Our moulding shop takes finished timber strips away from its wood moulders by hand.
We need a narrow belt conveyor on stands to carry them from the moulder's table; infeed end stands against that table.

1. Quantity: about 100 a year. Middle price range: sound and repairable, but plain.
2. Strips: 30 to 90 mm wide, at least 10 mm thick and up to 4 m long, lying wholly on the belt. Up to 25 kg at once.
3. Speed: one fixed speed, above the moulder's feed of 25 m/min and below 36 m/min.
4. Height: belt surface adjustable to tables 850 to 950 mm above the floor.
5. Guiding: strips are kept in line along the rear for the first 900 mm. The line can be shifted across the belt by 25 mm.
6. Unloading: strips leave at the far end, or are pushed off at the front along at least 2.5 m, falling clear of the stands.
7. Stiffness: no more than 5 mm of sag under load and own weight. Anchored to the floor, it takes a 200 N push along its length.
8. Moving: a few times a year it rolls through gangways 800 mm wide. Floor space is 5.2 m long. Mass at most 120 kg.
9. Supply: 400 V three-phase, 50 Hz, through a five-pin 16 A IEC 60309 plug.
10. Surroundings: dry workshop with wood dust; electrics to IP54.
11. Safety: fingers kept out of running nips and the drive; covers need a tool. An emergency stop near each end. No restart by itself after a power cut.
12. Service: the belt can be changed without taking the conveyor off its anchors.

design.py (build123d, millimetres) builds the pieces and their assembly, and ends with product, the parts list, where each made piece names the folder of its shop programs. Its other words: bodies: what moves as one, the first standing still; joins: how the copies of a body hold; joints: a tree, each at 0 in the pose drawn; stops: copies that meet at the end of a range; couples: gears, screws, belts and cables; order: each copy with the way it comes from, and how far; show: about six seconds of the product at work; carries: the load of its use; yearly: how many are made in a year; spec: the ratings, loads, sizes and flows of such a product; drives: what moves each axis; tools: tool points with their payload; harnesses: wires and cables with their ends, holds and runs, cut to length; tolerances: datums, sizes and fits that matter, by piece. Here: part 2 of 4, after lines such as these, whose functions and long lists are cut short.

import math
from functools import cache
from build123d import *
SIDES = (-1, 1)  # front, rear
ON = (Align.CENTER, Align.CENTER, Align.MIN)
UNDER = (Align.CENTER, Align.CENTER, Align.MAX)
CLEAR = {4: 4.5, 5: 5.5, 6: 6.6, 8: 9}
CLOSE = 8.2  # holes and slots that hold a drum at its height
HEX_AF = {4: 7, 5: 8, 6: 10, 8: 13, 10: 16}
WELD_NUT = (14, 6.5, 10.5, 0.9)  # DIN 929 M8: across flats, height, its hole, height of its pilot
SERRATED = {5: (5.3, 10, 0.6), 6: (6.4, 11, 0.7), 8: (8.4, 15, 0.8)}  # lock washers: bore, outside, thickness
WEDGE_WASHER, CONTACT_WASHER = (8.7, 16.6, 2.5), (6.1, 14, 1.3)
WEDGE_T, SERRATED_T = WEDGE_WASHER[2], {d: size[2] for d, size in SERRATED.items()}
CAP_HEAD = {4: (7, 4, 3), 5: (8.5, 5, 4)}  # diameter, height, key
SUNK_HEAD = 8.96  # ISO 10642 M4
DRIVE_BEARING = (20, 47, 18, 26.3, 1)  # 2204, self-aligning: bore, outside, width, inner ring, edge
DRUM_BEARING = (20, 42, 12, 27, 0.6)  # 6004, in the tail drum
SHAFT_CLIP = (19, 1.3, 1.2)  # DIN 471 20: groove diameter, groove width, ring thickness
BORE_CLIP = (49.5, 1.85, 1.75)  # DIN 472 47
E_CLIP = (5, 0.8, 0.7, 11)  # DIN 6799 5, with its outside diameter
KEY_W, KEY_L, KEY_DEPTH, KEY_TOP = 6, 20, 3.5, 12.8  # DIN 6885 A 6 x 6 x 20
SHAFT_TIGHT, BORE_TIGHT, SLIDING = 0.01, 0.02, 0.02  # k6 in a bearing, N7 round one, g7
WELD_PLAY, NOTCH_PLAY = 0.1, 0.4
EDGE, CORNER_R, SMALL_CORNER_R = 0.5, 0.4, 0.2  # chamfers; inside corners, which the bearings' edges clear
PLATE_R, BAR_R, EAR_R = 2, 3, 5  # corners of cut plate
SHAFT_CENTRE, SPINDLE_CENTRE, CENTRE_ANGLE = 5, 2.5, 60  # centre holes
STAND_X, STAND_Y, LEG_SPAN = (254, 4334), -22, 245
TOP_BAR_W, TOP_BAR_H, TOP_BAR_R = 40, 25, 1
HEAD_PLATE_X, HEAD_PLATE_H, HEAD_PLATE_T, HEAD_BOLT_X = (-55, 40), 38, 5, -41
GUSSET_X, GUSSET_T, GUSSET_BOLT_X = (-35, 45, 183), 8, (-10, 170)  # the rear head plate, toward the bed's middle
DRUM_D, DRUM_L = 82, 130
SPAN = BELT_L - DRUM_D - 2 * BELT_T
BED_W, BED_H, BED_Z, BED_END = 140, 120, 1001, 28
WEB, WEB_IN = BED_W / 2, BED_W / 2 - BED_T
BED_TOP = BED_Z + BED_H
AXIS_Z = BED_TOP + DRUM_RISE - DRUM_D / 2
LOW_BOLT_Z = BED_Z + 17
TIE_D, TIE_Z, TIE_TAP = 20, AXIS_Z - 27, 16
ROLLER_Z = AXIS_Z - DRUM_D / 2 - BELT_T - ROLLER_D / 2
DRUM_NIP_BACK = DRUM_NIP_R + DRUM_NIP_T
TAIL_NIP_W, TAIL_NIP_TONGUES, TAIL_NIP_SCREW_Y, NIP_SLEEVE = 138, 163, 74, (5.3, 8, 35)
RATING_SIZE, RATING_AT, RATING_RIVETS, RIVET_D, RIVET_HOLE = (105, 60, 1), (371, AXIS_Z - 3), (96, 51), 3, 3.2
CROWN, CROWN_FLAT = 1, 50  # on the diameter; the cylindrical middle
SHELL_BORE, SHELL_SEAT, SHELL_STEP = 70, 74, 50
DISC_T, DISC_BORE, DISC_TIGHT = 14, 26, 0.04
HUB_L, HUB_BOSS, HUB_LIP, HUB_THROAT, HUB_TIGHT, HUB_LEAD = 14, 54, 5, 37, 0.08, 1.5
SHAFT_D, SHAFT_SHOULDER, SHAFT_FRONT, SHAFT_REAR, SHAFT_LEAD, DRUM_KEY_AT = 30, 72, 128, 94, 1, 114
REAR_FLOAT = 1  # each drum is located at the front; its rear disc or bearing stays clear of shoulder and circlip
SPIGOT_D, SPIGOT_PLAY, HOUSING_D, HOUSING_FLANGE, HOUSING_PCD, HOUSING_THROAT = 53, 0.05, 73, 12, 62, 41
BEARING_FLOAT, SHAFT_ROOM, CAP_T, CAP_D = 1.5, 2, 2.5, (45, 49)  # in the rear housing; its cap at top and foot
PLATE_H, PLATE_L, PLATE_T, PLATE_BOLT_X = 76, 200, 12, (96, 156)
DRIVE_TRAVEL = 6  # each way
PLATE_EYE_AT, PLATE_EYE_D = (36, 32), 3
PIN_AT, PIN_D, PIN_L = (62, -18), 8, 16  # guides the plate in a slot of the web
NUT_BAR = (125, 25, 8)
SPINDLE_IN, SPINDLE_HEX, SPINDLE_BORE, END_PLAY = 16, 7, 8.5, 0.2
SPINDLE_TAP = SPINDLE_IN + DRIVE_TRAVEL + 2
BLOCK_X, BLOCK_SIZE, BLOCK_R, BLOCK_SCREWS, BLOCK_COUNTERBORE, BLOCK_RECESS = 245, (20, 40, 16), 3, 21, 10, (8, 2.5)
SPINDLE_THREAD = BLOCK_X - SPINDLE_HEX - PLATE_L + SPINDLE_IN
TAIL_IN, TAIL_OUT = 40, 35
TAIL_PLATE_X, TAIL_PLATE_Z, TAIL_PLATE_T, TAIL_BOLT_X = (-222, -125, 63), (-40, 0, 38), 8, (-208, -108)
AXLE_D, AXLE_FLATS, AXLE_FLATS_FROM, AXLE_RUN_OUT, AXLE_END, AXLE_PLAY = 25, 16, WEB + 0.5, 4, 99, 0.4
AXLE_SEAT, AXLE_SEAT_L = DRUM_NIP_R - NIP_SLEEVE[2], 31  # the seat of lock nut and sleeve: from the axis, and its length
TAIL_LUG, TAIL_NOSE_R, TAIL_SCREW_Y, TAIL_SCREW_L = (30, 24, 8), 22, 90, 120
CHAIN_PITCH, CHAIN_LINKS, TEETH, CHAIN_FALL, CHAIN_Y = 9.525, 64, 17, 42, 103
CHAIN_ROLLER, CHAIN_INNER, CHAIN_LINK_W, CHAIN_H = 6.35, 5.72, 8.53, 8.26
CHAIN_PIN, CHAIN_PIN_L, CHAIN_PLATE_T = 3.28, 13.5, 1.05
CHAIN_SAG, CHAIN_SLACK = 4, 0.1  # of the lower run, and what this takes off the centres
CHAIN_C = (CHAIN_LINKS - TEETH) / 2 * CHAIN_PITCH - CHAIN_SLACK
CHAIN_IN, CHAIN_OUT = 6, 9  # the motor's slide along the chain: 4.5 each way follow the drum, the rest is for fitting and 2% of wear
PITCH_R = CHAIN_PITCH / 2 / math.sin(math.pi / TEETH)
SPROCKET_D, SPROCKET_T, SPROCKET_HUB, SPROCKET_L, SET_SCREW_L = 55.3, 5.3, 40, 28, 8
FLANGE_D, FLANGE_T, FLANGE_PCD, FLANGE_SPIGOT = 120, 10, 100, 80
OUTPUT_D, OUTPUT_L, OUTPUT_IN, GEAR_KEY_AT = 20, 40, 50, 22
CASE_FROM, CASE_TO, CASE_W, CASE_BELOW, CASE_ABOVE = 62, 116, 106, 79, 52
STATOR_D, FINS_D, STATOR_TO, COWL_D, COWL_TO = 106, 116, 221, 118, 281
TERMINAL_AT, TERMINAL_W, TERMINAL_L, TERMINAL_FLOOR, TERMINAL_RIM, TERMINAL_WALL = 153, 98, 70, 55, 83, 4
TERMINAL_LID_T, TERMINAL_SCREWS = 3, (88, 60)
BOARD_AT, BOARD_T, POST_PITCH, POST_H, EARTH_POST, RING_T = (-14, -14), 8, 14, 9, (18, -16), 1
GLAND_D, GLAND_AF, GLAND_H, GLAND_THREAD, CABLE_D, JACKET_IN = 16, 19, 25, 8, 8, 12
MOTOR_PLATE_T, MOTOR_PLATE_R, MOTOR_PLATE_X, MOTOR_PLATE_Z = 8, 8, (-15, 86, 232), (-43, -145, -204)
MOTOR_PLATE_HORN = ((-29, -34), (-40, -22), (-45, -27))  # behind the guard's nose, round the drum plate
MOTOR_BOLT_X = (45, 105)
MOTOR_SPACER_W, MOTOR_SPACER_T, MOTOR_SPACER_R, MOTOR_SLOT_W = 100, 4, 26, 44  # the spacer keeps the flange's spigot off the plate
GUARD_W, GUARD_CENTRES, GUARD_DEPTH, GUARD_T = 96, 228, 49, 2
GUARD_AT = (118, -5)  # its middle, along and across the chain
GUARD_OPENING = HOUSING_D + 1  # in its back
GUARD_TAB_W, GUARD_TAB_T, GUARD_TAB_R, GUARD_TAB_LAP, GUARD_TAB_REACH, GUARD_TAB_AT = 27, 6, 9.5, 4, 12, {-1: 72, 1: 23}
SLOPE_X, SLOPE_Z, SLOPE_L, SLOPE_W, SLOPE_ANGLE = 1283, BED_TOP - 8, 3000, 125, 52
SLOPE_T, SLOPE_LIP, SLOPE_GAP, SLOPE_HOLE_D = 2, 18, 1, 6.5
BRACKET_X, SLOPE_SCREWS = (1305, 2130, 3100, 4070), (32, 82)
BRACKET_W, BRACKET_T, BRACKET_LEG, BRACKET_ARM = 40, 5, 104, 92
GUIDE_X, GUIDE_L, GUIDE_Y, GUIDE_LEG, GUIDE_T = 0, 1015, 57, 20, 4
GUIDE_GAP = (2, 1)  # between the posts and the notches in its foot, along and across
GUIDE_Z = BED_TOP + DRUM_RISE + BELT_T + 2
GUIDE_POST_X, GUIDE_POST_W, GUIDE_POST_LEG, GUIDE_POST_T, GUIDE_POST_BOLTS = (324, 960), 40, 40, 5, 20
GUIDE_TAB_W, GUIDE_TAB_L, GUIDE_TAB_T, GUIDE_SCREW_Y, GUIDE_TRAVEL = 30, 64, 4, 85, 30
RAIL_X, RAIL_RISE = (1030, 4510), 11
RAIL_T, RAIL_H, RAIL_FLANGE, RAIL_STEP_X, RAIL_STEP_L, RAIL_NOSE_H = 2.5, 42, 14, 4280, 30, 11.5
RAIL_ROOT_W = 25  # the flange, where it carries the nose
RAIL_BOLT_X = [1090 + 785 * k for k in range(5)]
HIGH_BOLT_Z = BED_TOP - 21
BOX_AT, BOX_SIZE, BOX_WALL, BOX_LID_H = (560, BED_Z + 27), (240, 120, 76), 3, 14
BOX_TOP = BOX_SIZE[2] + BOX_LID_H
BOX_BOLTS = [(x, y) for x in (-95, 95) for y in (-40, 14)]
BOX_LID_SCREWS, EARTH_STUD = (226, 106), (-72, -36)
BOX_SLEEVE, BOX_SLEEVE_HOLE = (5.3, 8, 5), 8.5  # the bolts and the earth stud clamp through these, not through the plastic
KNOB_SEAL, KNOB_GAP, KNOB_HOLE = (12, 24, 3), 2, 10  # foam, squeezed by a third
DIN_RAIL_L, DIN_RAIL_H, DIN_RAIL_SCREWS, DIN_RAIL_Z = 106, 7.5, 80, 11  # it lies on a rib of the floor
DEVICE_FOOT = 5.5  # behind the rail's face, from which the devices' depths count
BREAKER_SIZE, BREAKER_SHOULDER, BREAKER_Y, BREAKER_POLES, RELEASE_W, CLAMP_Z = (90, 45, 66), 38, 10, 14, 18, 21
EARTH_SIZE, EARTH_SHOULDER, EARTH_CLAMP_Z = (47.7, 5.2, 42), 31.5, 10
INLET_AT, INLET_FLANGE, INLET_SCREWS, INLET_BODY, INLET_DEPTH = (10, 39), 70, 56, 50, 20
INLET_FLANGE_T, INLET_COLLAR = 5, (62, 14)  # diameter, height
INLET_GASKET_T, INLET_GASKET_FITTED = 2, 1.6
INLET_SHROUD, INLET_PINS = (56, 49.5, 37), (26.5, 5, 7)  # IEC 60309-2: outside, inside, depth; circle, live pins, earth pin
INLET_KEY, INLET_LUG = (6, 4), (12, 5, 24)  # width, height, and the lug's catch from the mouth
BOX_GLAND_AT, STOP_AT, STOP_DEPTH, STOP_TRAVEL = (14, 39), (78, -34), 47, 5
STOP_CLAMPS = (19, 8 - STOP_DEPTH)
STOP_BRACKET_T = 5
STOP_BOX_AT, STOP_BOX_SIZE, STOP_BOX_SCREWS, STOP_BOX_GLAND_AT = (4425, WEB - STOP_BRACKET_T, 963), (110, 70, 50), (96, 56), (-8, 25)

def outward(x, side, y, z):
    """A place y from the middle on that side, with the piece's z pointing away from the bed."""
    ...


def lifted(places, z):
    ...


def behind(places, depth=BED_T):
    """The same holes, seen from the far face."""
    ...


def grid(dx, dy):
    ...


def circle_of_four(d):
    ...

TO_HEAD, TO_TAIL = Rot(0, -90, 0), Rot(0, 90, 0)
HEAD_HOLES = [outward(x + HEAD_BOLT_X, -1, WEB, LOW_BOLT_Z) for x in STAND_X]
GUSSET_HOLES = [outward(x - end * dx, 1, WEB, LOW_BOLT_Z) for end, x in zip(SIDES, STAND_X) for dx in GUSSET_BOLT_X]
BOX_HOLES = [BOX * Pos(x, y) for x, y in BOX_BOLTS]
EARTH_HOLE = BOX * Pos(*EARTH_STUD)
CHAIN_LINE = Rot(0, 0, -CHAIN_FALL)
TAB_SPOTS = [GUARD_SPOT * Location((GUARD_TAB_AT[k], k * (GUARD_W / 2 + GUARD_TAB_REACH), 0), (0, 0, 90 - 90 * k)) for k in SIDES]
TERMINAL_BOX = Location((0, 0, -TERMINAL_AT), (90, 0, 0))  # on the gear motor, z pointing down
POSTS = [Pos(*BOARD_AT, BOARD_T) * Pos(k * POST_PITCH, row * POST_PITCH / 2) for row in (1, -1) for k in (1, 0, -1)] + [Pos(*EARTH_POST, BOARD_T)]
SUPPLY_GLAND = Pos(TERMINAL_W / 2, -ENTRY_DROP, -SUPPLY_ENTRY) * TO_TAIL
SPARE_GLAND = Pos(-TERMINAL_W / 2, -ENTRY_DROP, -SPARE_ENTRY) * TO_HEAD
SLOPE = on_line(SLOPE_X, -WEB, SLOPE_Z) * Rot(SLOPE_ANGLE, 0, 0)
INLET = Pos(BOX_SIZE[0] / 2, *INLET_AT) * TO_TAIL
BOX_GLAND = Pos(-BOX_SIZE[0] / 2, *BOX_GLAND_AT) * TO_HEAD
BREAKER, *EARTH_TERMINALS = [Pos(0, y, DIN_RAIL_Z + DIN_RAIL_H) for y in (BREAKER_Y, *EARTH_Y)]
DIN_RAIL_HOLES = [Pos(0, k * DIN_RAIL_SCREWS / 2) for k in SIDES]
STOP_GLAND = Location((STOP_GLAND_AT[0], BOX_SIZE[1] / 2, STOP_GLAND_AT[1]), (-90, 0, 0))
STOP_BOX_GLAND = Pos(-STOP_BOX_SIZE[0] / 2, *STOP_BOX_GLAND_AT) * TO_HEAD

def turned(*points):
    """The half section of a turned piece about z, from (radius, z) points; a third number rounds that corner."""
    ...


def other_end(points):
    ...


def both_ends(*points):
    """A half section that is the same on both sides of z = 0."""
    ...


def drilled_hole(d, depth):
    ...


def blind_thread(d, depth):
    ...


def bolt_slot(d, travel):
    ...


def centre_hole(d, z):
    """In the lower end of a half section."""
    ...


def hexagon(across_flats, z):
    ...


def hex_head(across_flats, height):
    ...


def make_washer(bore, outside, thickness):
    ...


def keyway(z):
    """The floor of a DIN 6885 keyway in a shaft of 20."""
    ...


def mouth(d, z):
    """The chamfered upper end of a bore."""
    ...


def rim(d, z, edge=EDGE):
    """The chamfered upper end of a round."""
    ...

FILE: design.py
def make_rating_plate():
    with BuildPart() as plate:
        Box(*RATING_SIZE, align=ON)
        fillet(plate.edges().filter_by(Axis.Z), PLATE_R)
        with Locations(*grid(*RATING_RIVETS)):
            Hole(RIVET_HOLE / 2)
    return plate.part


# ---------------------------------------------------------------- drums and take-ups

SHELL_INSIDE = [*mouth(SHELL_SEAT, DRUM_L / 2), (SHELL_SEAT / 2, SHELL_STEP, CORNER_R), (SHELL_BORE / 2, SHELL_STEP)]
SHELL_OUTSIDE = [*rim(DRUM_D - CROWN, DRUM_L / 2), (DRUM_D / 2, CROWN_FLAT / 2)]


@cache
def make_drum_shell():
    with BuildPart() as shell:
        revolve(both_ends(*reversed(SHELL_INSIDE), *SHELL_OUTSIDE), Axis.Z)
    return shell.part


def lead_in(d, z):
    """The upper end of a round that is pressed into a bore."""
    return [(d / 2 - EDGE, z), (d / 2, z - HUB_LEAD)]


HUB_D, DISC_SEAT_D = SHELL_SEAT + HUB_TIGHT, DISC_BORE + DISC_TIGHT
DISC_INSIDE, DISC_OUTSIDE = mouth(DISC_BORE, DISC_T / 2), lead_in(HUB_D, DISC_T / 2)


@cache
def make_drum_disc():
    """Pressed onto the shaft and into the shell, so the drum runs as true as it was turned; at their slackest two discs pass 150 N m."""
    with BuildPart() as disc:
        revolve(both_ends(*reversed(DISC_INSIDE), *DISC_OUTSIDE), Axis.Z)
    return disc.part


def circlip_grooves(front, rear):
    """DIN 471, by their inner flanks."""
    with BuildSketch(Plane.XZ) as grooves:
        with Locations(*[(SHAFT_CLIP[0] / 2, k * (z + SHAFT_CLIP[1] / 2)) for k, z in zip(SIDES, (rear, front))]):
            Rectangle(SHAFT_D, SHAFT_CLIP[1], align=(Align.MIN, Align.CENTER))
    return grooves.sketch


SHAFT_END_D, SHAFT_SEAT_D, SHAFT_GROOVE = DRIVE_BEARING[0] - SLIDING, DRIVE_BEARING[0] + SHAFT_TIGHT, SHAFT_SHOULDER + DRIVE_BEARING[2]


def drive_journal(end, collar):
    """From the shaft's end: shaft seat 2204, onto which the bearing slides as far as the circlip's groove, then the disc's seat."""
    return [*rim(SHAFT_END_D, end, SHAFT_LEAD), (SHAFT_END_D / 2, SHAFT_GROOVE + SHAFT_CLIP[1]), (SHAFT_SEAT_D / 2, SHAFT_GROOVE),
            (SHAFT_SEAT_D / 2, SHAFT_SHOULDER, CORNER_R), *lead_in(DISC_SEAT_D, SHAFT_SHOULDER), (DISC_SEAT_D / 2, collar, CORNER_R),
            *rim(SHAFT_D, collar)]


FRONT_JOURNAL = drive_journal(SHAFT_FRONT, SHELL_STEP)
REAR_JOURNAL = other_end(drive_journal(SHAFT_REAR, SHELL_STEP - REAR_FLOAT))


def make_drive_shaft():
    with BuildPart() as shaft:
        revolve(turned(*centre_hole(SHAFT_CENTRE, -SHAFT_REAR), *REAR_JOURNAL, *reversed(FRONT_JOURNAL), (0, SHAFT_FRONT)), Axis.Z)
        revolve(circlip_grooves(SHAFT_GROOVE, SHAFT_GROOVE), Axis.Z, mode=Mode.SUBTRACT)
        extrude(keyway(DRUM_KEY_AT), KEY_W, mode=Mode.SUBTRACT)
    return shaft.part


HOUSING_TOP, SPIGOT_R = PLATE_T + HOUSING_FLANGE, (SPIGOT_D - SPIGOT_PLAY) / 2
HOUSING_HOLES = lifted(circle_of_four(HOUSING_PCD), HOUSING_TOP)
HOUSING_RIM = rim(HOUSING_D, HOUSING_TOP, EDGE / 2)
HOUSING_SPIGOT = [(SPIGOT_R - EDGE, 0), (SPIGOT_R, EDGE), (SPIGOT_R, PLATE_T, CORNER_R), (HOUSING_D / 2, PLATE_T)]
BEARING_FROM = SHAFT_SHOULDER - WEB  # in its housing
BEARING_TO = BEARING_FROM + DRIVE_BEARING[2]
FRONT_SEAT = [*mouth(DRIVE_BEARING[1], HOUSING_TOP), (DRIVE_BEARING[1] / 2, BEARING_FROM, CORNER_R),
              (HOUSING_THROAT / 2, BEARING_FROM), (HOUSING_THROAT / 2, 0)]
CAP_FLOOR = SHAFT_REAR - WEB + SHAFT_ROOM
REAR_SEAT = [*other_end(mouth(DRIVE_BEARING[1], 0)), (DRIVE_BEARING[1] / 2, BEARING_TO + BEARING_FLOAT, CORNER_R),
             (HOUSING_THROAT / 2, BEARING_TO + BEARING_FLOAT), (HOUSING_THROAT / 2, CAP_FLOOR, CORNER_R)]
REAR_CAP = [(CAP_D[0] / 2, CAP_FLOOR + CAP_T), (CAP_D[1] / 2, HOUSING_TOP, CORNER_R)]


def housing(*inside):
    with BuildPart() as part:
        revolve(turned(*inside, *HOUSING_RIM, *reversed(HOUSING_SPIGOT)), Axis.Z)
        with Locations(*HOUSING_HOLES):
            CounterSinkHole(CLEAR[4] / 2, SUNK_HEAD / 2, counter_sink_angle=90)
    return part.part


def make_front_bearing_housing():
    """Housing seat 2204, H7; a lip and a DIN 472 circlip locate the shaft."""
    with BuildPart() as front:
        add(housing(*reversed(FRONT_SEAT)))
        with Locations((0, 0, BEARING_TO)):
            Cylinder(BORE_CLIP[0] / 2, BORE_CLIP[1], align=ON, mode=Mode.SUBTRACT)
    return front.part


def make_rear_bearing_housing():
    """Housing seat 2204, H7, in which the bearing floats; its closed end covers the shaft."""
    return housing(*REAR_SEAT, (0, CAP_FLOOR), (0, CAP_FLOOR + CAP_T), *REAR_CAP)


PLATE_TAPS, SPINDLE_HOLE = lifted(circle_of_four(HOUSING_PCD), PLATE_T), Pos(PLATE_L, 0, PLATE_T / 2) * TO_TAIL
PLATE_HOLES = [Pos(x, 0, PLATE_T) for x in PLATE_BOLT_X]
PIN_HOLE, PIN_SEAT_D, PLATE_EYE = Pos(*PIN_AT, PLATE_T), PIN_D - BORE_TIGHT, Pos(*PLATE_EYE_AT, PLATE_T)


@cache
def make_drum_plate():
    with BuildPart() as plate:
        with BuildSketch() as flat:
            Rectangle(PLATE_L, PLATE_H, align=(Align.MIN, Align.CENTER))
            fillet(flat.vertices().group_by(Axis.X)[-1], PLATE_R)
            Circle(PLATE_H / 2)
        extrude(amount=PLATE_T)
        with Locations((0, 0, PLATE_T)):  # H7, for the housing's spigot
            CounterSinkHole(SPIGOT_D / 2, SPIGOT_D / 2 + EDGE, counter_sink_angle=90)
        with Locations(*PLATE_TAPS):  # M4
            Hole(2)
        with Locations(*PLATE_HOLES):
            Hole(CLEAR[8] / 2)
        with Locations(PIN_HOLE):  # reamed for a press fit
            Hole(PIN_SEAT_D / 2)
        with Locations(PLATE_EYE):  # it hangs by this for painting
            Hole(PLATE_EYE_D / 2)
        with Locations(SPINDLE_HOLE):  # M8
            add(blind_thread(8, SPINDLE_TAP), mode=Mode.SUBTRACT)
    return plate.part


NUT_BAR_TAPS = [Pos(x - DRUM_NIP_BACK, 0, NUT_BAR[2]) for x in PLATE_BOLT_X]


@cache
def make_nut_bar():
    with BuildPart() as bar:
        Box(*NUT_BAR, align=(Align.MIN, Align.CENTER, Align.MIN))
        fillet(bar.edges().filter_by(Axis.Z).group_by(Axis.X)[-1], BAR_R)
        with Locations(*NUT_BAR_TAPS):  # M8
            Hole(4)
    return bar.part


BLOCK_BORE = Pos(BLOCK_SIZE[0] / 2, 0, PLATE_T / 2) * TO_TAIL
BLOCK_SPOTS = [Pos(0, k * BLOCK_SCREWS / 2, BLOCK_SIZE[2]) for k in SIDES]
BLOCK_ENDS = [Location((0, k * BLOCK_SIZE[1] / 2, BLOCK_SIZE[2] / 2), (-90 * k, 0, 0)) for k in SIDES]


@cache
def make_take_up_block():
    with BuildPart() as block:
        Box(*BLOCK_SIZE, align=ON)
        fillet(block.edges().filter_by(Axis.Y).group_by(Axis.Z)[-1], BLOCK_R)
        with Locations(BLOCK_BORE):
            Hole(SPINDLE_BORE / 2)
        with Locations(*BLOCK_SPOTS):
            CounterBoreHole(CLEAR[5] / 2, BLOCK_COUNTERBORE / 2, CAP_HEAD[5][1])
        with Locations(*BLOCK_ENDS):
            add(drilled_hole(*BLOCK_RECESS), mode=Mode.SUBTRACT)
    return block.part


SPINDLE_TIP, SPINDLE_GROOVE = -SPINDLE_HEX - SPINDLE_THREAD, BLOCK_SIZE[0] + END_PLAY
SPINDLE_END, SPINDLE_RUN_OUT = SPINDLE_GROOVE + 3, -SPINDLE_HEX - 4
COLLAR_FACE_R, COLLAR_R, COLLAR_BEVEL = HEX_AF[8] / 2 - 0.1, 0.6 * HEX_AF[8], 0.8
SPINDLE_SCREW = [*other_end(rim(8, -SPINDLE_TIP, SHAFT_LEAD)), (4, -SPINDLE_HEX, SMALL_CORNER_R),
                 (COLLAR_FACE_R, -SPINDLE_HEX), (COLLAR_R, COLLAR_BEVEL - SPINDLE_HEX)]
SPINDLE_JOURNAL = [*rim(8, SPINDLE_END), (4, 0, SMALL_CORNER_R), (COLLAR_FACE_R, 0), (COLLAR_R, -COLLAR_BEVEL)]


@cache
def make_take_up_spindle():
    """Turned from hexagon bar: M8, a collar for the spanner, and a journal that an E-clip keeps in the block."""
    with BuildPart() as spindle:
        revolve(turned(*centre_hole(SPINDLE_CENTRE, SPINDLE_TIP), *SPINDLE_SCREW, *reversed(SPINDLE_JOURNAL), (0, SPINDLE_END)), Axis.Z)
        extrude(hexagon(HEX_AF[8], SPINDLE_TIP), SPINDLE_END - SPINDLE_TIP, mode=Mode.INTERSECT)
        with BuildSketch(Plane.XZ):
            with Locations((E_CLIP[0] / 2, SPINDLE_GROOVE)):
                Rectangle(E_CLIP[3], E_CLIP[1], align=Align.MIN)
        revolve(axis=Axis.Z, mode=Mode.SUBTRACT)
    return spindle.part


HUB_SEAT_D = DRUM_BEARING[1] - BORE_TIGHT
HUB_INSIDE = [*mouth(HUB_SEAT_D, HUB_L), (HUB_SEAT_D / 2, 0, CORNER_R), (HUB_THROAT / 2, 0), (HUB_THROAT / 2, -HUB_LIP)]
HUB_RIM = rim(HUB_D, HUB_L)
HUB_BACK = [*other_end(rim(HUB_BOSS, HUB_LIP)), (HUB_BOSS / 2, 0, CORNER_R), *other_end(lead_in(HUB_D, 0))]


@cache
def make_tail_hub():
    """Pressed into the shell; housing seat 6004, N7."""
    with BuildPart() as hub:
        revolve(turned(*HUB_INSIDE, *HUB_BACK, *reversed(HUB_RIM)), Axis.Z)
    return hub.part


AXLE_JOURNAL_D = DRUM_BEARING[0] - SLIDING  # shaft seat 6004
AXLE_JOURNALS = [[*rim(AXLE_JOURNAL_D, AXLE_END, SHAFT_LEAD), (AXLE_JOURNAL_D / 2, SHELL_STEP - play, CORNER_R), *rim(AXLE_D, SHELL_STEP - play)]
                 for play in (0, REAR_FLOAT)]
AXLE_GROOVES = [SHELL_STEP + DRUM_BEARING[2] + play for play in (0, REAR_FLOAT)]
AXLE_TAPS, AXLE_NIP_TAPS = [[Pos(AXLE_SEAT, 0, k * y) * TO_TAIL for k in SIDES] for y in (TAIL_SCREW_Y, TAIL_NIP_SCREW_Y)]
AXLE_TAP_L = AXLE_SEAT + DRUM_BEARING[0] / 2


def make_tail_axle():
    front, rear = AXLE_JOURNALS
    with BuildPart() as axle:
        revolve(turned((0, AXLE_END), *front, *reversed(other_end(rear)), (0, -AXLE_END)), Axis.Z)
        revolve(circlip_grooves(*AXLE_GROOVES), Axis.Z, mode=Mode.SUBTRACT)
        with BuildSketch(Plane.YZ):  # flats that run in the tail plates
            with GridLocations(AXLE_FLATS + 2 * AXLE_RUN_OUT, 2 * AXLE_END, 2, 2):
                SlotCenterToCenter(2 * (AXLE_END - AXLE_FLATS_FROM), 2 * AXLE_RUN_OUT, rotation=90)
        extrude(amount=AXLE_D, both=True, mode=Mode.SUBTRACT)
        with Locations(*[(AXLE_SEAT, 0, k * (AXLE_END - AXLE_SEAT_L / 2)) for k in SIDES]):  # seats of the lock nuts and sleeves
            Box(AXLE_D, AXLE_D, AXLE_SEAT_L, align=(Align.MIN, Align.CENTER, Align.CENTER), mode=Mode.SUBTRACT)
        with Locations(*AXLE_TAPS):  # M8
            Hole(4)
        with Locations(*AXLE_NIP_TAPS):  # M5
            Hole(2.5)
    return axle.part


@cache
def make_tail_plate():
    """Its low tongue reaches under the sloping plate and the rail; the slot takes the axle and the nip guard's screw."""
    (start, step, end), (bottom, shoulder, top) = TAIL_PLATE_X, TAIL_PLATE_Z
    inner, outer = TAIL_IN + DRUM_NIP_BACK + SERRATED_T[5] + CAP_HEAD[5][1], TAIL_OUT + DRUM_BEARING[0] / 2
    with BuildPart() as plate:
        with BuildSketch() as flat:
            Polygon((start, bottom), (end, bottom), (end, top), (step, top), (step, shoulder), (start, shoulder), align=None)
            fillet(flat.vertices().filter_by_position(Axis.X, start, step), EAR_R)
            fillet(flat.vertices().group_by(Axis.X)[-1], TAIL_NOSE_R)
            with Locations(((outer - inner) / 2, 0)):
                RectangleRounded(inner + outer, AXLE_FLATS + AXLE_PLAY, BAR_R, mode=Mode.SUBTRACT)
            with Locations(*[(x, TIE_Z - AXIS_Z) for x in TAIL_BOLT_X]):
                Circle(CLOSE / 2, mode=Mode.SUBTRACT)
        extrude(amount=TAIL_PLATE_T)
    return plate.part


@cache
def make_tail_lug():
    with BuildPart() as lug:
        with Locations((0, WEB + TAIL_PLATE_T - TAIL_SCREW_Y)):
            Box(*TAIL_LUG, align=(Align.CENTER, Align.MIN, Align.MAX))
        fillet(lug.edges().filter_by(Axis.Z).group_by(Axis.Y)[-1], EAR_R)
        Hole(SPINDLE_BORE / 2)
    return lug.part


# ---------------------------------------------------------------- drive

MOTOR_SLOT = Pos((CHAIN_LINE * Pos(CHAIN_C + (CHAIN_OUT - CHAIN_IN) / 2, 0)).position)  # the middle of the motor's slide


def make_motor_plate():
    (tip, left, right), (top, knee, bottom) = MOTOR_PLATE_X, MOTOR_PLATE_Z
    notch_x, notch_z = STAND_X[0] + HEAD_PLATE_X[0] - 1, BED_Z - AXIS_Z - 1  # round the head plate
    with BuildPart() as plate:
        with BuildSketch() as flat:
            Polygon((tip, top), *MOTOR_PLATE_HORN, (left, knee), (left, bottom), (right, bottom), (right, notch_z), (notch_x, notch_z), (notch_x, top), align=None)
            fillet(flat.vertices().group_by(Axis.Y)[0], MOTOR_PLATE_R)
            with Locations(MOTOR_SLOT):
                SlotCenterToCenter(CHAIN_IN + CHAIN_OUT, MOTOR_SLOT_W, rotation=-CHAIN_FALL, mode=Mode.SUBTRACT)
                with Locations(*[spot.position for spot in circle_of_four(FLANGE_PCD)]):
                    SlotOverall(*bolt_slot(6, CHAIN_IN + CHAIN_OUT), rotation=-CHAIN_FALL, mode=Mode.SUBTRACT)
            with Locations(*[(x, LOW_BOLT_Z - AXIS_Z) for x in MOTOR_BOLT_X]):
                Circle(CLEAR[8] / 2, mode=Mode.SUBTRACT)
            with Locations(*TAB_SPOTS):  # M8
                Circle(4, mode=Mode.SUBTRACT)
        extrude(amount=MOTOR_PLATE_T)
    return plate.part


def make_motor_spacer():
    """Gear flange 120: spigot 80, four holes on 100."""
    with BuildPart() as spacer:
        with BuildSketch():
            RectangleRounded(MOTOR_SPACER_W, MOTOR_SPACER_W, MOTOR_SPACER_R)
        extrude(amount=MOTOR_SPACER_T)
        Hole((FLANGE_SPIGOT + NOTCH_PLAY) / 2)
        with Locations(*circle_of_four(FLANGE_PCD)):
            Hole(CLEAR[6] / 2)
    return spacer.part


def make_gear_case():
    spigot = (FLANGE_SPIGOT - SLIDING) / 2
    with BuildPart() as case:
        with BuildSketch(Plane.XY.offset(-CASE_TO)) as section:
            with Locations((0, (CASE_ABOVE - CASE_BELOW) / 2)):
                Rectangle(CASE_W, CASE_ABOVE + CASE_BELOW)
            fillet(section.vertices().group_by(Axis.Y)[-1], 40)
            fillet(section.vertices().group_by(Axis.Y)[0], 8)
        extrude(amount=CASE_TO - CASE_FROM)
        fillet(case.edges().group_by(Axis.Z)[-1], 4)
        revolve(turned((0, 0), (spigot - 8, 0), (spigot - 8, 3), (spigot, 3), (spigot, 0), (FLANGE_D / 2, 0),
                       (FLANGE_D / 2, -FLANGE_T), (36, -FLANGE_T), (42, -CASE_FROM), (0, -CASE_FROM)), Axis.Z)
        Hole(OUTPUT_D / 2 + 0.05, OUTPUT_IN)
        with Locations(*circle_of_four(FLANGE_PCD)):  # M6
            Hole(3, FLANGE_T)
        with Locations((13 - CASE_W / 2, 14 - CASE_BELOW, -CASE_FROM), (0, CASE_ABOVE - 10, -CASE_FROM)):  # drain and filler plugs
            Cylinder(8, 3, align=ON)
        with BuildSketch(Plane.XY.offset(3 - CASE_FROM)):
            with Locations((13 - CASE_W / 2, 14 - CASE_BELOW)):
                RegularPolygon(3, 6, major_radius=False)
        extrude(amount=-5, mode=Mode.SUBTRACT)
    return case.part


def make_gear_shaft():
    with BuildPart() as shaft:
        with Locations((0, 0, -OUTPUT_IN)):
            Cylinder(OUTPUT_D / 2, OUTPUT_IN + OUTPUT_L, align=ON)
        chamfer(shaft.edges().group_by(Axis.Z)[-1], 1)
        extrude(keyway(GEAR_KEY_AT), KEY_W, mode=Mode.SUBTRACT)
    return shaft.part


def make_motor_stator():
    """The finned housing, with the terminal box cast onto its underside."""
    with BuildPart() as stator:
        with BuildSketch(Plane.XY.offset(-CASE_TO)):
            Circle(STATOR_D / 2)
            with PolarLocations(STATOR_D / 2, 17, -30, 240, endpoint=True):
                Rectangle(FINS_D - STATOR_D - 0.2, 2.5)
        extrude(amount=CASE_TO - STATOR_TO)
        with BuildSketch(TERMINAL_BOX * Pos(0, 0, TERMINAL_RIM)):
            RectangleRounded(TERMINAL_W, TERMINAL_L, 4)
        extrude(amount=34 - TERMINAL_RIM)
        with BuildSketch(TERMINAL_BOX * Pos(0, 0, TERMINAL_RIM)):
            Rectangle(TERMINAL_W - 2 * TERMINAL_WALL, TERMINAL_L - 2 * TERMINAL_WALL)
            with Locations(*grid(*TERMINAL_SCREWS)):
                Circle(5, mode=Mode.SUBTRACT)
        extrude(amount=TERMINAL_FLOOR - TERMINAL_RIM, mode=Mode.SUBTRACT)
        with Locations(*[TERMINAL_BOX * spot for spot in lifted(grid(*TERMINAL_SCREWS), TERMINAL_RIM)]):  # M4
            Hole(2, 10)
        with Locations(SUPPLY_GLAND, SPARE_GLAND):  # M16 x 1.5
            Hole(GLAND_D / 2, GLAND_THREAD)
        with Locations(SPARE_GLAND * Pos(24, 2)):  # boss of an unopened entry
            Cone(12.5, 11.5, 3, align=ON)
    return stator.part


def make_fan_cowl():
    lap = 10
    with BuildPart() as cowl:
        with Locations((0, 0, -COWL_TO)):
            Cylinder(COWL_D / 2, COWL_TO - STATOR_TO + lap, align=ON)
        fillet(cowl.edges().group_by(Axis.Z)[0], 8)
        offset(amount=(FINS_D - COWL_D) / 2, openings=cowl.faces().sort_by(Axis.Z)[-1])
        with BuildSketch(Plane.XY.offset(-COWL_TO)):  # air inlet
            with PolarLocations(32, 16):
                SlotOverall(28, 5)
        extrude(amount=2, mode=Mode.SUBTRACT)
    return cowl.part


def make_terminal_board():
    """Six M4 posts, the second row linked in star, and the earth post."""
    with BuildPart() as board:
        with Locations(BOARD_AT):
            Box(3 * POST_PITCH + 2, 2 * POST_PITCH + 2, BOARD_T / 2, align=ON)
        with Locations(EARTH_POST):
            Box(POST_PITCH, 8, 2, align=(Align.MAX, Align.CENTER, Align.MIN))
        with Locations(*POSTS):
            Cylinder(4.5, BOARD_T, align=UNDER)
            Cylinder(2, POST_H, align=ON)
        with Locations(POSTS[4]):
            Box(2 * POST_PITCH + 8, 8, RING_T, align=ON)
    return board.part


def make_terminal_lid():
    with BuildPart() as lid:
        with BuildSketch():
            RectangleRounded(TERMINAL_W, TERMINAL_L, 4)
        extrude(amount=TERMINAL_LID_T)
        chamfer(lid.edges().group_by(Axis.Z)[-1], 1)
        with Locations(*grid(*TERMINAL_SCREWS)):
            Hole(CLEAR[4] / 2)
    return lid.part


@cache
def make_cable_gland(cable=CABLE_D):
    with BuildPart() as gland:
        Cylinder(GLAND_AF / 2 - 0.4, GLAND_H, align=ON)
        fillet(gland.edges().group_by(Axis.Z)[-1], 4)
        add(hex_head(GLAND_AF, 5.5))
        with Locations((0, 0, 7)):  # dome nut
            add(hex_head(GLAND_AF, 9))
        Cylinder(GLAND_D / 2, GLAND_THREAD, align=UNDER)
        Hole(cable / 2)
    return gland.part


@cache
def make_gland_locknut():
    with BuildPart() as nut:
        add(hex_head(22, 5))
        Hole(GLAND_D / 2)
    return nut.part


def make_gland_plug():
    with BuildPart() as plug:
        Cylinder(CABLE_D / 2, 16, align=UNDER)
        Cylinder(CABLE_D / 2 + 1, 1.5, align=ON)
    return plug.part


@cache
def make_sprocket():
    """ISO 606 teeth; a tooth gap and the keyway point along x."""
    seat, flank = 0.505 * CHAIN_ROLLER, 0.12 * CHAIN_ROLLER * (TEETH + 2)
    wrap = math.radians(70 - 45 / TEETH)
    tip_r, half, hub_r = SPROCKET_D / 2, SPROCKET_T / 2, SPROCKET_HUB / 2
    root, taper = tip_r - CHAIN_PITCH / 2, 0.13 * CHAIN_PITCH
    start = Vector(PITCH_R - seat * math.cos(wrap), seat * math.sin(wrap))
    centre = start + Vector(-math.cos(wrap), math.sin(wrap)) * flank
    middle, tip = [centre + (start - centre).rotate(Axis.Z, turn) for turn in (8, 16)]
    with BuildPart() as sprocket:
        revolve(turned((0, -half), (root, -half), (tip_r, taper - half), (tip_r, half - taper), (root, half), (hub_r, half),
                       (hub_r, SPROCKET_L - half), (0, SPROCKET_L - half)), Axis.Z)
        with BuildSketch(mode=Mode.PRIVATE) as gap:
            with BuildLine():
                RadiusArc((PITCH_R - seat, 0), start, seat)
                ThreePointArc(start, middle, tip)
                Polyline(tip, (tip_r + 2, tip.Y), (tip_r + 2, 0))
                mirror(about=Plane.XZ)
            make_face()
        with BuildSketch():
            with PolarLocations(0, TEETH):
                add(gap.sketch)
        extrude(amount=half, both=True, mode=Mode.SUBTRACT)
        Hole(OUTPUT_D / 2)
        Box(KEY_TOP, KEY_W, 3 * SPROCKET_L, align=(Align.MIN, Align.CENTER, Align.CENTER), mode=Mode.SUBTRACT)
        with Locations(*[Location((0, 0, SPROCKET_L / 2), (0, 0, turn)) * TO_TAIL for turn in (0, 90)]):  # M6
            Cylinder(3, SPROCKET_HUB, align=ON, mode=Mode.SUBTRACT)
    return sprocket.part


def chain_pin(k):
    """Where pin k lies, counted clockwise from the top of the drum's sprocket."""
    run, half = (CHAIN_LINKS - TEETH) / 2, CHAIN_LINKS // 2
    s = k % half
    pin = Vector(s / run * CHAIN_C, PITCH_R) if s < run else Vector(CHAIN_C, 0) + Vector(0, PITCH_R).rotate(Axis.Z, (run - s) * 360 / TEETH)
    sag = max(0, 4 * CHAIN_SAG * s / run * (1 - s / run))
    return pin if k % CHAIN_LINKS < half else Vector(CHAIN_C, -sag) - pin


def chain_link(inside, outside, d, length):
    with BuildPart() as link:
        with BuildSketch(Plane.XY.offset(inside / 2), Plane.XY.offset(-outside / 2)):
            SlotCenterToCenter(CHAIN_PITCH, CHAIN_H if d == CHAIN_ROLLER else CHAIN_H - 0.4)
        extrude(amount=(outside - inside) / 2)
        with GridLocations(CHAIN_PITCH, 0, 2, 1):
            Cylinder(d / 2, length)
    return link.part


def make_roller_chain():
    ends = [(chain_pin(k), chain_pin(k + 1)) for k in range(CHAIN_LINKS)]
    places = [Location((p + q) / 2, (0, 0, math.degrees(math.atan2(q.Y - p.Y, q.X - p.X)))) for p, q in ends]
    with BuildPart() as chain:
        with Locations(*places[::2]):
            add(chain_link(CHAIN_INNER, CHAIN_LINK_W, CHAIN_ROLLER, CHAIN_INNER))
        with Locations(*places[1::2]):
            add(chain_link(CHAIN_LINK_W, CHAIN_LINK_W + 2 * CHAIN_PLATE_T, CHAIN_PIN, CHAIN_PIN_L))
    return chain.part


def guard_outline(inset):
    """Two half octagons, joined by straight sides."""
    r = GUARD_W / 2 - inset
    facet, x = r * math.tan(math.pi / 8), GUARD_CENTRES / 2
    end = [(x + facet, -r), (x + r, -facet), (x + r, facet), (x + facet, r)]
    with BuildSketch() as outline:
        Polygon(*end, *[(-u, -v) for u, v in end], align=None)
        fillet(outline.vertices(), 2 * GUARD_T - inset)
    return outline.sketch


def make_guard_face():
    with BuildPart() as face:
        extrude(guard_outline(0), GUARD_T)
    return face.part


def make_guard_back():
    """A frame that closes the guard where it overhangs the plates; it sits round the bearing housing, which takes it along."""
    with BuildPart() as back:
        with BuildSketch():
            add(guard_outline(0))
            with Locations((CHAIN_C / 2 - GUARD_AT[0], -GUARD_AT[1])):
                SlotCenterToCenter(CHAIN_C, GUARD_OPENING, mode=Mode.SUBTRACT)
        extrude(amount=GUARD_T)
    return back.part


@cache
def make_guard_rim():
    """One side and one end; two of them are butt-welded into the ring."""
    seam, far = GUARD_CENTRES / 2, GUARD_CENTRES
    with BuildPart() as strip:
        with BuildSketch():
            add(guard_outline(0))
            add(guard_outline(GUARD_T), mode=Mode.SUBTRACT)
            Polygon((-seam, 0), (seam, 0), (seam, -GUARD_W), (far, -GUARD_W), (far, GUARD_W), (-seam, GUARD_W), align=None, mode=Mode.INTERSECT)
        extrude(amount=GUARD_DEPTH - 2 * GUARD_T)
    return strip.part


@cache
def make_guard_tab():
    """Its slot and its end lie along the drive take-up."""
    x, foot, fall = GUARD_TAB_W / 2, -GUARD_TAB_REACH - GUARD_TAB_LAP, math.radians(CHAIN_FALL)
    end, slant = GUARD_TAB_R / math.cos(fall), x * math.tan(fall)
    with BuildPart() as tab:
        with BuildSketch() as flat:
            Polygon((-x, foot), (x, foot), (x, end + slant), (-x, end - slant), align=None)
            fillet(flat.vertices().sort_by(Axis.Y)[2:], GUARD_TAB_R)
            SlotCenterToCenter(2 * DRIVE_TRAVEL, CLEAR[8], rotation=CHAIN_FALL, mode=Mode.SUBTRACT)
        extrude(amount=GUARD_TAB_T)
    return tab.part


# ---------------------------------------------------------------- sloping plate, guide and rail

SLOPE_HOLES = [(x - SLOPE_X, -s) for x in BRACKET_X for s in SLOPE_SCREWS]


def make_sloping_plate():
    """Its underside lies on z = 0 and falls along -y; a folded lip stiffens the lower edge."""
    with BuildPart() as plate:
        with BuildSketch(Plane.YZ):
            with Locations((-SLOPE_W, SLOPE_T)):
                RectangleRounded(2 * SLOPE_W, SLOPE_W, 2 * SLOPE_T, align=(Align.MIN, Align.MAX))
            with Locations((SLOPE_T - SLOPE_W, 0)):
                RectangleRounded(2 * SLOPE_W, SLOPE_W, SLOPE_T, align=(Align.MIN, Align.MAX), mode=Mode.SUBTRACT)
            with Locations((-SLOPE_GAP, SLOPE_T)):
                Rectangle(SLOPE_W, SLOPE_LIP, align=(Align.MAX, Align.MAX), mode=Mode.INTERSECT)
        extrude(amount=SLOPE_L)
        fillet(plate.edges().filter_by(Axis.Y).group_by(Axis.Z)[0], EAR_R)
        with Locations(*SLOPE_HOLES):
            Hole(SLOPE_HOLE_D / 2, 2 * SLOPE_T)
    return plate.part


BRACKET_BOLT_Z = [z - SLOPE_Z for z in (TIE_Z, ROLLER_Z)]
BRACKET_ARM_HOLES = [Rot(SLOPE_ANGLE, 0, 0) * Pos(0, -s) for s in SLOPE_SCREWS]


@cache
def make_slope_bracket():
    """A strip bent to a V, whose outer faces meet at the origin."""
    down = Vector(-1, 0).rotate(Axis.Z, SLOPE_ANGLE)
    into = down.rotate(Axis.Z, 90) * BRACKET_T
    crotch = (-BRACKET_T, -BRACKET_T / math.tan(math.radians(45 - SLOPE_ANGLE / 2)))
    with BuildPart() as bracket:
        with BuildSketch(Plane.YZ):
            with BuildLine():
                FilletPolyline((0, -BRACKET_LEG), (0, 0), down * BRACKET_ARM, radius=2 * BRACKET_T)
                Line(down * BRACKET_ARM, down * BRACKET_ARM + into)
                FilletPolyline(down * BRACKET_ARM + into, crotch, (-BRACKET_T, -BRACKET_LEG), radius=BRACKET_T)
                Line((-BRACKET_T, -BRACKET_LEG), (0, -BRACKET_LEG))
            make_face()
        extrude(amount=BRACKET_W / 2, both=True)
        with Locations(*[Location((0, 0, z), (90, 0, 0)) for z in BRACKET_BOLT_Z]):
            Hole(CLEAR[8] / 2, BRACKET_T + 1)
        with Locations(*BRACKET_ARM_HOLES):  # M5, tapped after bending
            Hole(2.5, BRACKET_T + 1)
    return bracket.part


def angle_section(leg, t):
    with BuildSketch(Plane.YZ) as section:
        Polygon((0, 0), (leg, 0), (leg, t), (t, t), (t, leg), (0, leg), align=None)
    return section.sketch


def make_side_guide():
    with BuildPart() as guide:
        extrude(angle_section(GUIDE_LEG, GUIDE_T), GUIDE_L)
        with BuildSketch():  # notches round the posts
            with Locations(*[(x - GUIDE_X, WEB - GUIDE_GAP[1] - GUIDE_Y) for x in GUIDE_POST_X]):
                Rectangle(GUIDE_POST_W + 2 * GUIDE_GAP[0], GUIDE_LEG, align=(Align.CENTER, Align.MIN))
        extrude(amount=GUIDE_T, mode=Mode.SUBTRACT)
    return guide.part


@cache
def make_guide_tab():
    with BuildPart() as tab:
        with BuildSketch():
            with Locations((0, GUIDE_Y + GUIDE_T - GUIDE_SCREW_Y)):
                RectangleRounded(GUIDE_TAB_W, GUIDE_TAB_L, PLATE_R, align=(Align.CENTER, Align.MIN))
            with Locations((0, GUIDE_TRAVEL / 2)):
                SlotOverall(*bolt_slot(8, GUIDE_TRAVEL), rotation=90, mode=Mode.SUBTRACT)
        extrude(amount=GUIDE_TAB_T)
    return tab.part


GUIDE_POST_BORE = Location((0, 0, GUIDE_SCREW_Y - WEB), (90, 0, 0))
GUIDE_POST_HOLES = [Pos(k * GUIDE_POST_BOLTS / 2, GUIDE_Z + GUIDE_T - HIGH_BOLT_Z, GUIDE_POST_T) for k in SIDES]

@cache
def make_guide_post():
    with BuildPart() as post:
        extrude(angle_section(GUIDE_POST_LEG, GUIDE_POST_T), GUIDE_POST_W / 2, both=True)
        with Locations(*GUIDE_POST_HOLES):
            Hole(CLEAR[6] / 2)
        with Locations(GUIDE_POST_BORE):  # for the weld nut
            Hole(WELD_NUT[2] / 2)
    return post.part


RAIL_NOTCH = ((RAIL_STEP_X - RAIL_STEP_L, -RAIL_H), (RAIL_X[1], -RAIL_H), (RAIL_X[1], -RAIL_NOSE_H), (RAIL_STEP_X, -RAIL_NOSE_H))
RAIL_EDGE = list(zip((RAIL_X[0], *RAIL_BOLT_X[-2:], RAIL_STEP_X, RAIL_X[1]), (RAIL_FLANGE, RAIL_FLANGE, RAIL_ROOT_W, RAIL_ROOT_W, RAIL_FLANGE)))
RAIL_SPOTS = [(x, HIGH_BOLT_Z - BED_TOP - RAIL_RISE) for x in RAIL_BOLT_X]


def make_rear_rail():
    """A strip with its top edge, on y = 0, folded to the rear; the nose passes over the tail plate."""
    start, end = RAIL_X
    with BuildPart() as rail:
        with BuildSketch(Plane.YZ.offset(start)):
            RectangleRounded(2 * RAIL_H, 2 * RAIL_ROOT_W, 2 * RAIL_T, align=Align.MAX)
            with Locations((-RAIL_T, -RAIL_T)):
                RectangleRounded(2 * RAIL_H, 2 * RAIL_ROOT_W, RAIL_T, align=Align.MAX, mode=Mode.SUBTRACT)
            Rectangle(RAIL_H, RAIL_ROOT_W, align=Align.MAX, mode=Mode.INTERSECT)
        extrude(amount=end - start)
        with BuildSketch(Plane.XZ):
            Polygon((start, -RAIL_H), (end, -RAIL_H), *[(x, -width) for x, width in reversed(RAIL_EDGE)], align=None)
        extrude(amount=RAIL_T, mode=Mode.SUBTRACT)
        with BuildSketch():
            Polygon(*RAIL_NOTCH, align=None)
            with Locations(*RAIL_SPOTS):
                Circle(CLEAR[6] / 2)
        extrude(amount=-RAIL_T, mode=Mode.SUBTRACT)
        tip = rail.faces().sort_by(Axis.X)[-1].edges()
        fillet([tip.sort_by(axis)[0] for axis in (Axis.Y, Axis.Z)], EAR_R)
    return rail.part


# ---------------------------------------------------------------- switch box

def box_shell(length, width, height, screws):
    with BuildPart() as shell:
        with BuildSketch():
            RectangleRounded(length, width, 6)
        extrude(amount=height)
        with BuildSketch(Plane.XY.offset(BOX_WALL)):
            Rectangle(length - 2 * BOX_WALL, width - 2 * BOX_WALL)
            with Locations(*grid(*screws)):
                RectangleRounded(12, 12, 4, mode=Mode.SUBTRACT)
        extrude(amount=height, mode=Mode.SUBTRACT)
    return shell.part


def make_switch_box():
    with BuildPart() as box:
        add(box_shell(*BOX_SIZE, BOX_LID_SCREWS))
        Box(20, DIN_RAIL_L, DIN_RAIL_Z, align=ON)
        with Locations(*lifted(DIN_RAIL_HOLES, DIN_RAIL_Z)):
            Hole(1.4, 9.5)
        with Locations(*lifted(grid(*BOX_LID_SCREWS), BOX_SIZE[2])):  # M4
            Hole(2, 14)
        with Locations(*BOX_BOLTS, EARTH_STUD):
            Hole(BOX_SLEEVE_HOLE / 2)
        with Locations(BOX_GLAND, STOP_GLAND):
            Hole(GLAND_D / 2 + 0.1, BOX_WALL)
        with Locations(INLET):
            Hole(INLET_BODY / 2 + 0.5, BOX_WALL)
            with Locations(*grid(INLET_SCREWS, INLET_SCREWS)):
                Hole(CLEAR[4] / 2, BOX_WALL)
    return box.part


def box_lid(size, screws, stop_at):
    with BuildPart() as lid:
        add(box_shell(*size[:2], BOX_LID_H, screws), rotation=(180, 0, 0))
        fillet(lid.edges().group_by(Axis.Z)[-1], 2)
        with Locations(*grid(*screws)):
            CounterBoreHole(CLEAR[4] / 2, 4, CAP_HEAD[4][1])
        with Locations(stop_at):  # 22 hole
            Hole(22.3 / 2)
    return lid.part


def make_switch_box_lid():
    with BuildPart() as lid:
        add(box_lid(BOX_SIZE, BOX_LID_SCREWS, STOP_AT))
        with Locations((0, BREAKER_Y)):
            Hole(KNOB_HOLE / 2)
    return lid.part


STOP_BOX_TAPS = lifted(grid(*STOP_BOX_SCREWS), STOP_BOX_SIZE[2]) + behind(grid(*STOP_BOX_SCREWS), 0)


def make_stop_box():
    with BuildPart() as box:
        add(box_shell(*STOP_BOX_SIZE, STOP_BOX_SCREWS))
        with Locations(*STOP_BOX_TAPS):  # M4 inserts, outside the seal
            Hole(2, 14)
        with Locations(STOP_BOX_GLAND):
            Hole(GLAND_D / 2 + 0.1, BOX_WALL)
    return box.part


def make_stop_box_lid():
    return box_lid(STOP_BOX_SIZE, STOP_BOX_SCREWS, (0, 0))


def make_stop_bracket():
    """Its notch is welded to the side and the underside of the tail stand's top bar."""
    x, _, z = STOP_BOX_AT
    end, top, bar_z = STOP_BOX_SIZE[0] / 2, STOP_BOX_SIZE[1] / 2, BED_Z - TOP_BAR_H - z
    far, near = [STAND_X[1] + k * TOP_BAR_W / 2 - x for k in SIDES]
    with BuildPart() as bracket:
        with BuildSketch() as flat:
            Polygon((far, bar_z), (far, 0), (near, -top), (end, -top), (end, top), (near, top), (near, bar_z), align=None)
            fillet([*flat.vertices().filter_by_position(Axis.Y, -top, 0), flat.vertices().sort_by_distance((end, top, 0))[0]], EAR_R)
            with Locations(*grid(*STOP_BOX_SCREWS)):
                Circle(CLEAR[4] / 2, mode=Mode.SUBTRACT)
        extrude(amount=-STOP_BRACKET_T)
    return bracket.part


def make_din_rail():
    """EN 60715, 35 x 7.5."""
    with BuildPart() as rail:
        Box(27, DIN_RAIL_L, DIN_RAIL_H, align=ON)
        with Locations((0, 0, DIN_RAIL_H)):
            Box(35, DIN_RAIL_L, 1, align=UNDER)
            Box(25, DIN_RAIL_L, DIN_RAIL_H - 1, align=UNDER, mode=Mode.SUBTRACT)
        with Locations(*DIN_RAIL_HOLES):
            Hole(2)
    return rail.part


def rail_device(length, shoulder, depth, nose):
    """The side of a device that snaps onto the rail, whose face lies on z = 0."""
    with BuildSketch(Plane.XZ) as side:
        with Locations((0, -DEVICE_FOOT)):
            Rectangle(length, DEVICE_FOOT + shoulder, align=(Align.CENTER, Align.MIN))
            Rectangle(nose, DEVICE_FOOT + depth, align=(Align.CENTER, Align.MIN))
        Rectangle(34, DEVICE_FOOT, align=(Align.CENTER, Align.MAX), mode=Mode.SUBTRACT)
        Rectangle(35.1, 1.1, align=(Align.CENTER, Align.MAX), mode=Mode.SUBTRACT)
    return side.sketch


RELEASE_Y = -(BREAKER_SIZE[1] + RELEASE_W) / 2


def make_motor_protection_switch():
    """Three poles, with the undervoltage release at its side."""
    length, width, depth = BREAKER_SIZE
    with BuildPart() as switch:
        extrude(rail_device(length, BREAKER_SHOULDER, depth, 45), width / 2, both=True)
        extrude(rail_device(length, BREAKER_SHOULDER, depth - 8, 45), width / 2 + RELEASE_W)
        clamps = [(k, y) for k in SIDES for y in (-BREAKER_POLES, 0, BREAKER_POLES)] + [(1, RELEASE_Y + k * RELEASE_W / 4) for k in SIDES]
        with Locations(*[(k * length / 2, y, CLAMP_Z) for k, y in clamps]):
            Box(16, 6, 9, mode=Mode.SUBTRACT)
        with Locations(*[(k * (length / 2 - 6), y, CLAMP_Z + 8) for k, y in clamps]):  # over the clamp screws
            Cylinder(3, 20, align=ON, mode=Mode.SUBTRACT)
        with Locations((0, 0, depth)):
            Hole(4.1, 10)
    return switch.part


def make_switch_knob():
    with BuildPart() as knob:
        with Locations((0, 0, KNOB_GAP)):
            Cylinder(20, 5, align=ON)
        with BuildSketch(Plane.XY.offset(KNOB_GAP)):
            SlotOverall(39, 12)
        extrude(amount=20)
        fillet(knob.edges().group_by(Axis.Z)[-1], 2)
        with Locations((0, 0, KNOB_GAP)):
            Cylinder(4, KNOB_GAP + BOX_TOP - BREAKER.position.Z - BREAKER_SIZE[2] + 10, align=UNDER)
    return knob.part


@cache
def make_earth_terminal():
    length, width, depth = EARTH_SIZE
    with BuildPart() as terminal:
        extrude(rail_device(length, EARTH_SHOULDER, depth, 33), width / 2, both=True)
        with Locations(*[(k * length / 2, 0, EARTH_CLAMP_Z) for k in SIDES]):
            Box(16, 3.6, 6, mode=Mode.SUBTRACT)
    return terminal.part


def inlet_flange(hole):
    with BuildSketch() as flange:
        RectangleRounded(INLET_FLANGE, INLET_FLANGE, 6)
        with Locations(*grid(INLET_SCREWS, INLET_SCREWS)):
            Circle(hole / 2, mode=Mode.SUBTRACT)
    return flange.sketch


def make_inlet_gasket():
    """Its holes close on the screws."""
    with BuildPart() as gasket:
        extrude(inlet_flange(4), INLET_GASKET_T)
        Hole(INLET_BODY / 2)
    return gasket.part


def make_power_inlet():
    """IEC 60309-2, 3P+N+E, 16 A, 6 h: the earth pin lies at the key, and the coupler's lid hooks behind the lug opposite."""
    (collar, floor), (outside, inside, depth), (circle, live, earth) = INLET_COLLAR, INLET_SHROUD, INLET_PINS
    (key_w, key_h), (lug_w, lug_h, catch) = INLET_KEY, INLET_LUG
    front = floor + depth
    with BuildPart() as inlet:
        extrude(inlet_flange(CLEAR[4]), INLET_FLANGE_T)
        Cylinder(INLET_BODY / 2, INLET_DEPTH, align=UNDER)
        Cylinder(collar / 2, floor, align=ON)
        with BuildSketch(Plane.XY.offset(floor)):
            Circle(outside / 2)
            with Locations((0, outside / 2)):
                SlotOverall(2 * key_h, key_w, rotation=90)
        extrude(amount=depth)
        with BuildSketch(Plane.YZ):
            with Locations((-outside / 2, front - catch)):
                Polygon((-lug_h, 0), (lug_h, 0), (lug_h, 3 * lug_h), (-lug_h, 1), align=None)
        extrude(amount=lug_w / 2, both=True)
        with Locations((0, 0, front)):
            Hole(inside / 2, depth)
        with PolarLocations(circle / 2, 5, 90):
            Cylinder(live / 2, front - 1, align=ON)
        with Locations((0, circle / 2)):
            Cylinder(earth / 2, front - 1, align=ON)
        fillet(inlet.edges().filter_by_position(Axis.Z, front - 1.5, front - 0.5), 2)
    return inlet.part


@cache
def make_stop_body():
    with BuildPart() as body:
        Cylinder(29.5 / 2, 11, align=ON)
        fillet(body.edges().group_by(Axis.Z)[-1], 1.2)
        Cylinder(11, 13, align=UNDER)
        with Locations((0, 0, 11)):
            Hole(9.15, STOP_TRAVEL + 1)
    return body.part


@cache
def make_stop_head():
    with BuildPart() as head:
        with Locations((0, 0, 20)):
            Cylinder(20, 19, align=ON)
        fillet(head.edges().group_by(Axis.Z)[-1], 9.5)
        fillet(head.edges().group_by(Axis.Z)[0], 1.5)
        with Locations((0, 0, 10)):
            Cylinder(9, 10, align=ON)
    return head.part


@cache
def make_stop_nut():
    with BuildPart() as nut:
        Cylinder(14.5, 6, align=UNDER)
        with PolarLocations(14.5, 12):
            Hole(1.5)
        Hole(11)
    return nut.part


@cache
def make_stop_contacts():
    with BuildPart() as contacts:
        with Locations((0, 0, -13)):
            Box(29.5, 29.5, 6, align=UNDER)
            fillet(contacts.edges().filter_by(Axis.Z), 2)
            Box(9.7, 2 * STOP_CLAMPS[0], STOP_DEPTH - 13, align=UNDER)
        with Locations(*[(0, k * STOP_CLAMPS[0], STOP_CLAMPS[1]) for k in SIDES]):
            Box(4.5, 12, 4.5, mode=Mode.SUBTRACT)
        with Locations(*[(0, k * 14, -STOP_DEPTH) for k in SIDES]):  # over the clamp screws
            Hole(3, 2)
    return contacts.part


# ---------------------------------------------------------------- assembly

if __name__ == "__main__":
    washer5, washer6, washer8 = [make_washer(*SERRATED[d]) for d in (5, 6, 8)]
    wedge_washer = make_washer(*WEDGE_WASHER)
    slope_holes = [SLOPE * Pos(x, y, SLOPE_T) for x, y in SLOPE_HOLES]
    floor_holes = [*BOX_HOLES, EARTH_HOLE]
    stand_holes = lifted(HEAD_HOLES, HEAD_PLATE_T) + lifted(GUSSET_HOLES, GUSSET_T)
    drive_bearings = [outward(0, side, SHAFT_SHOULDER, AXIS_Z) for side in SIDES]
    drum_bearings = [outward(SPAN, side, SHELL_STEP, AXIS_Z) for side in SIDES]
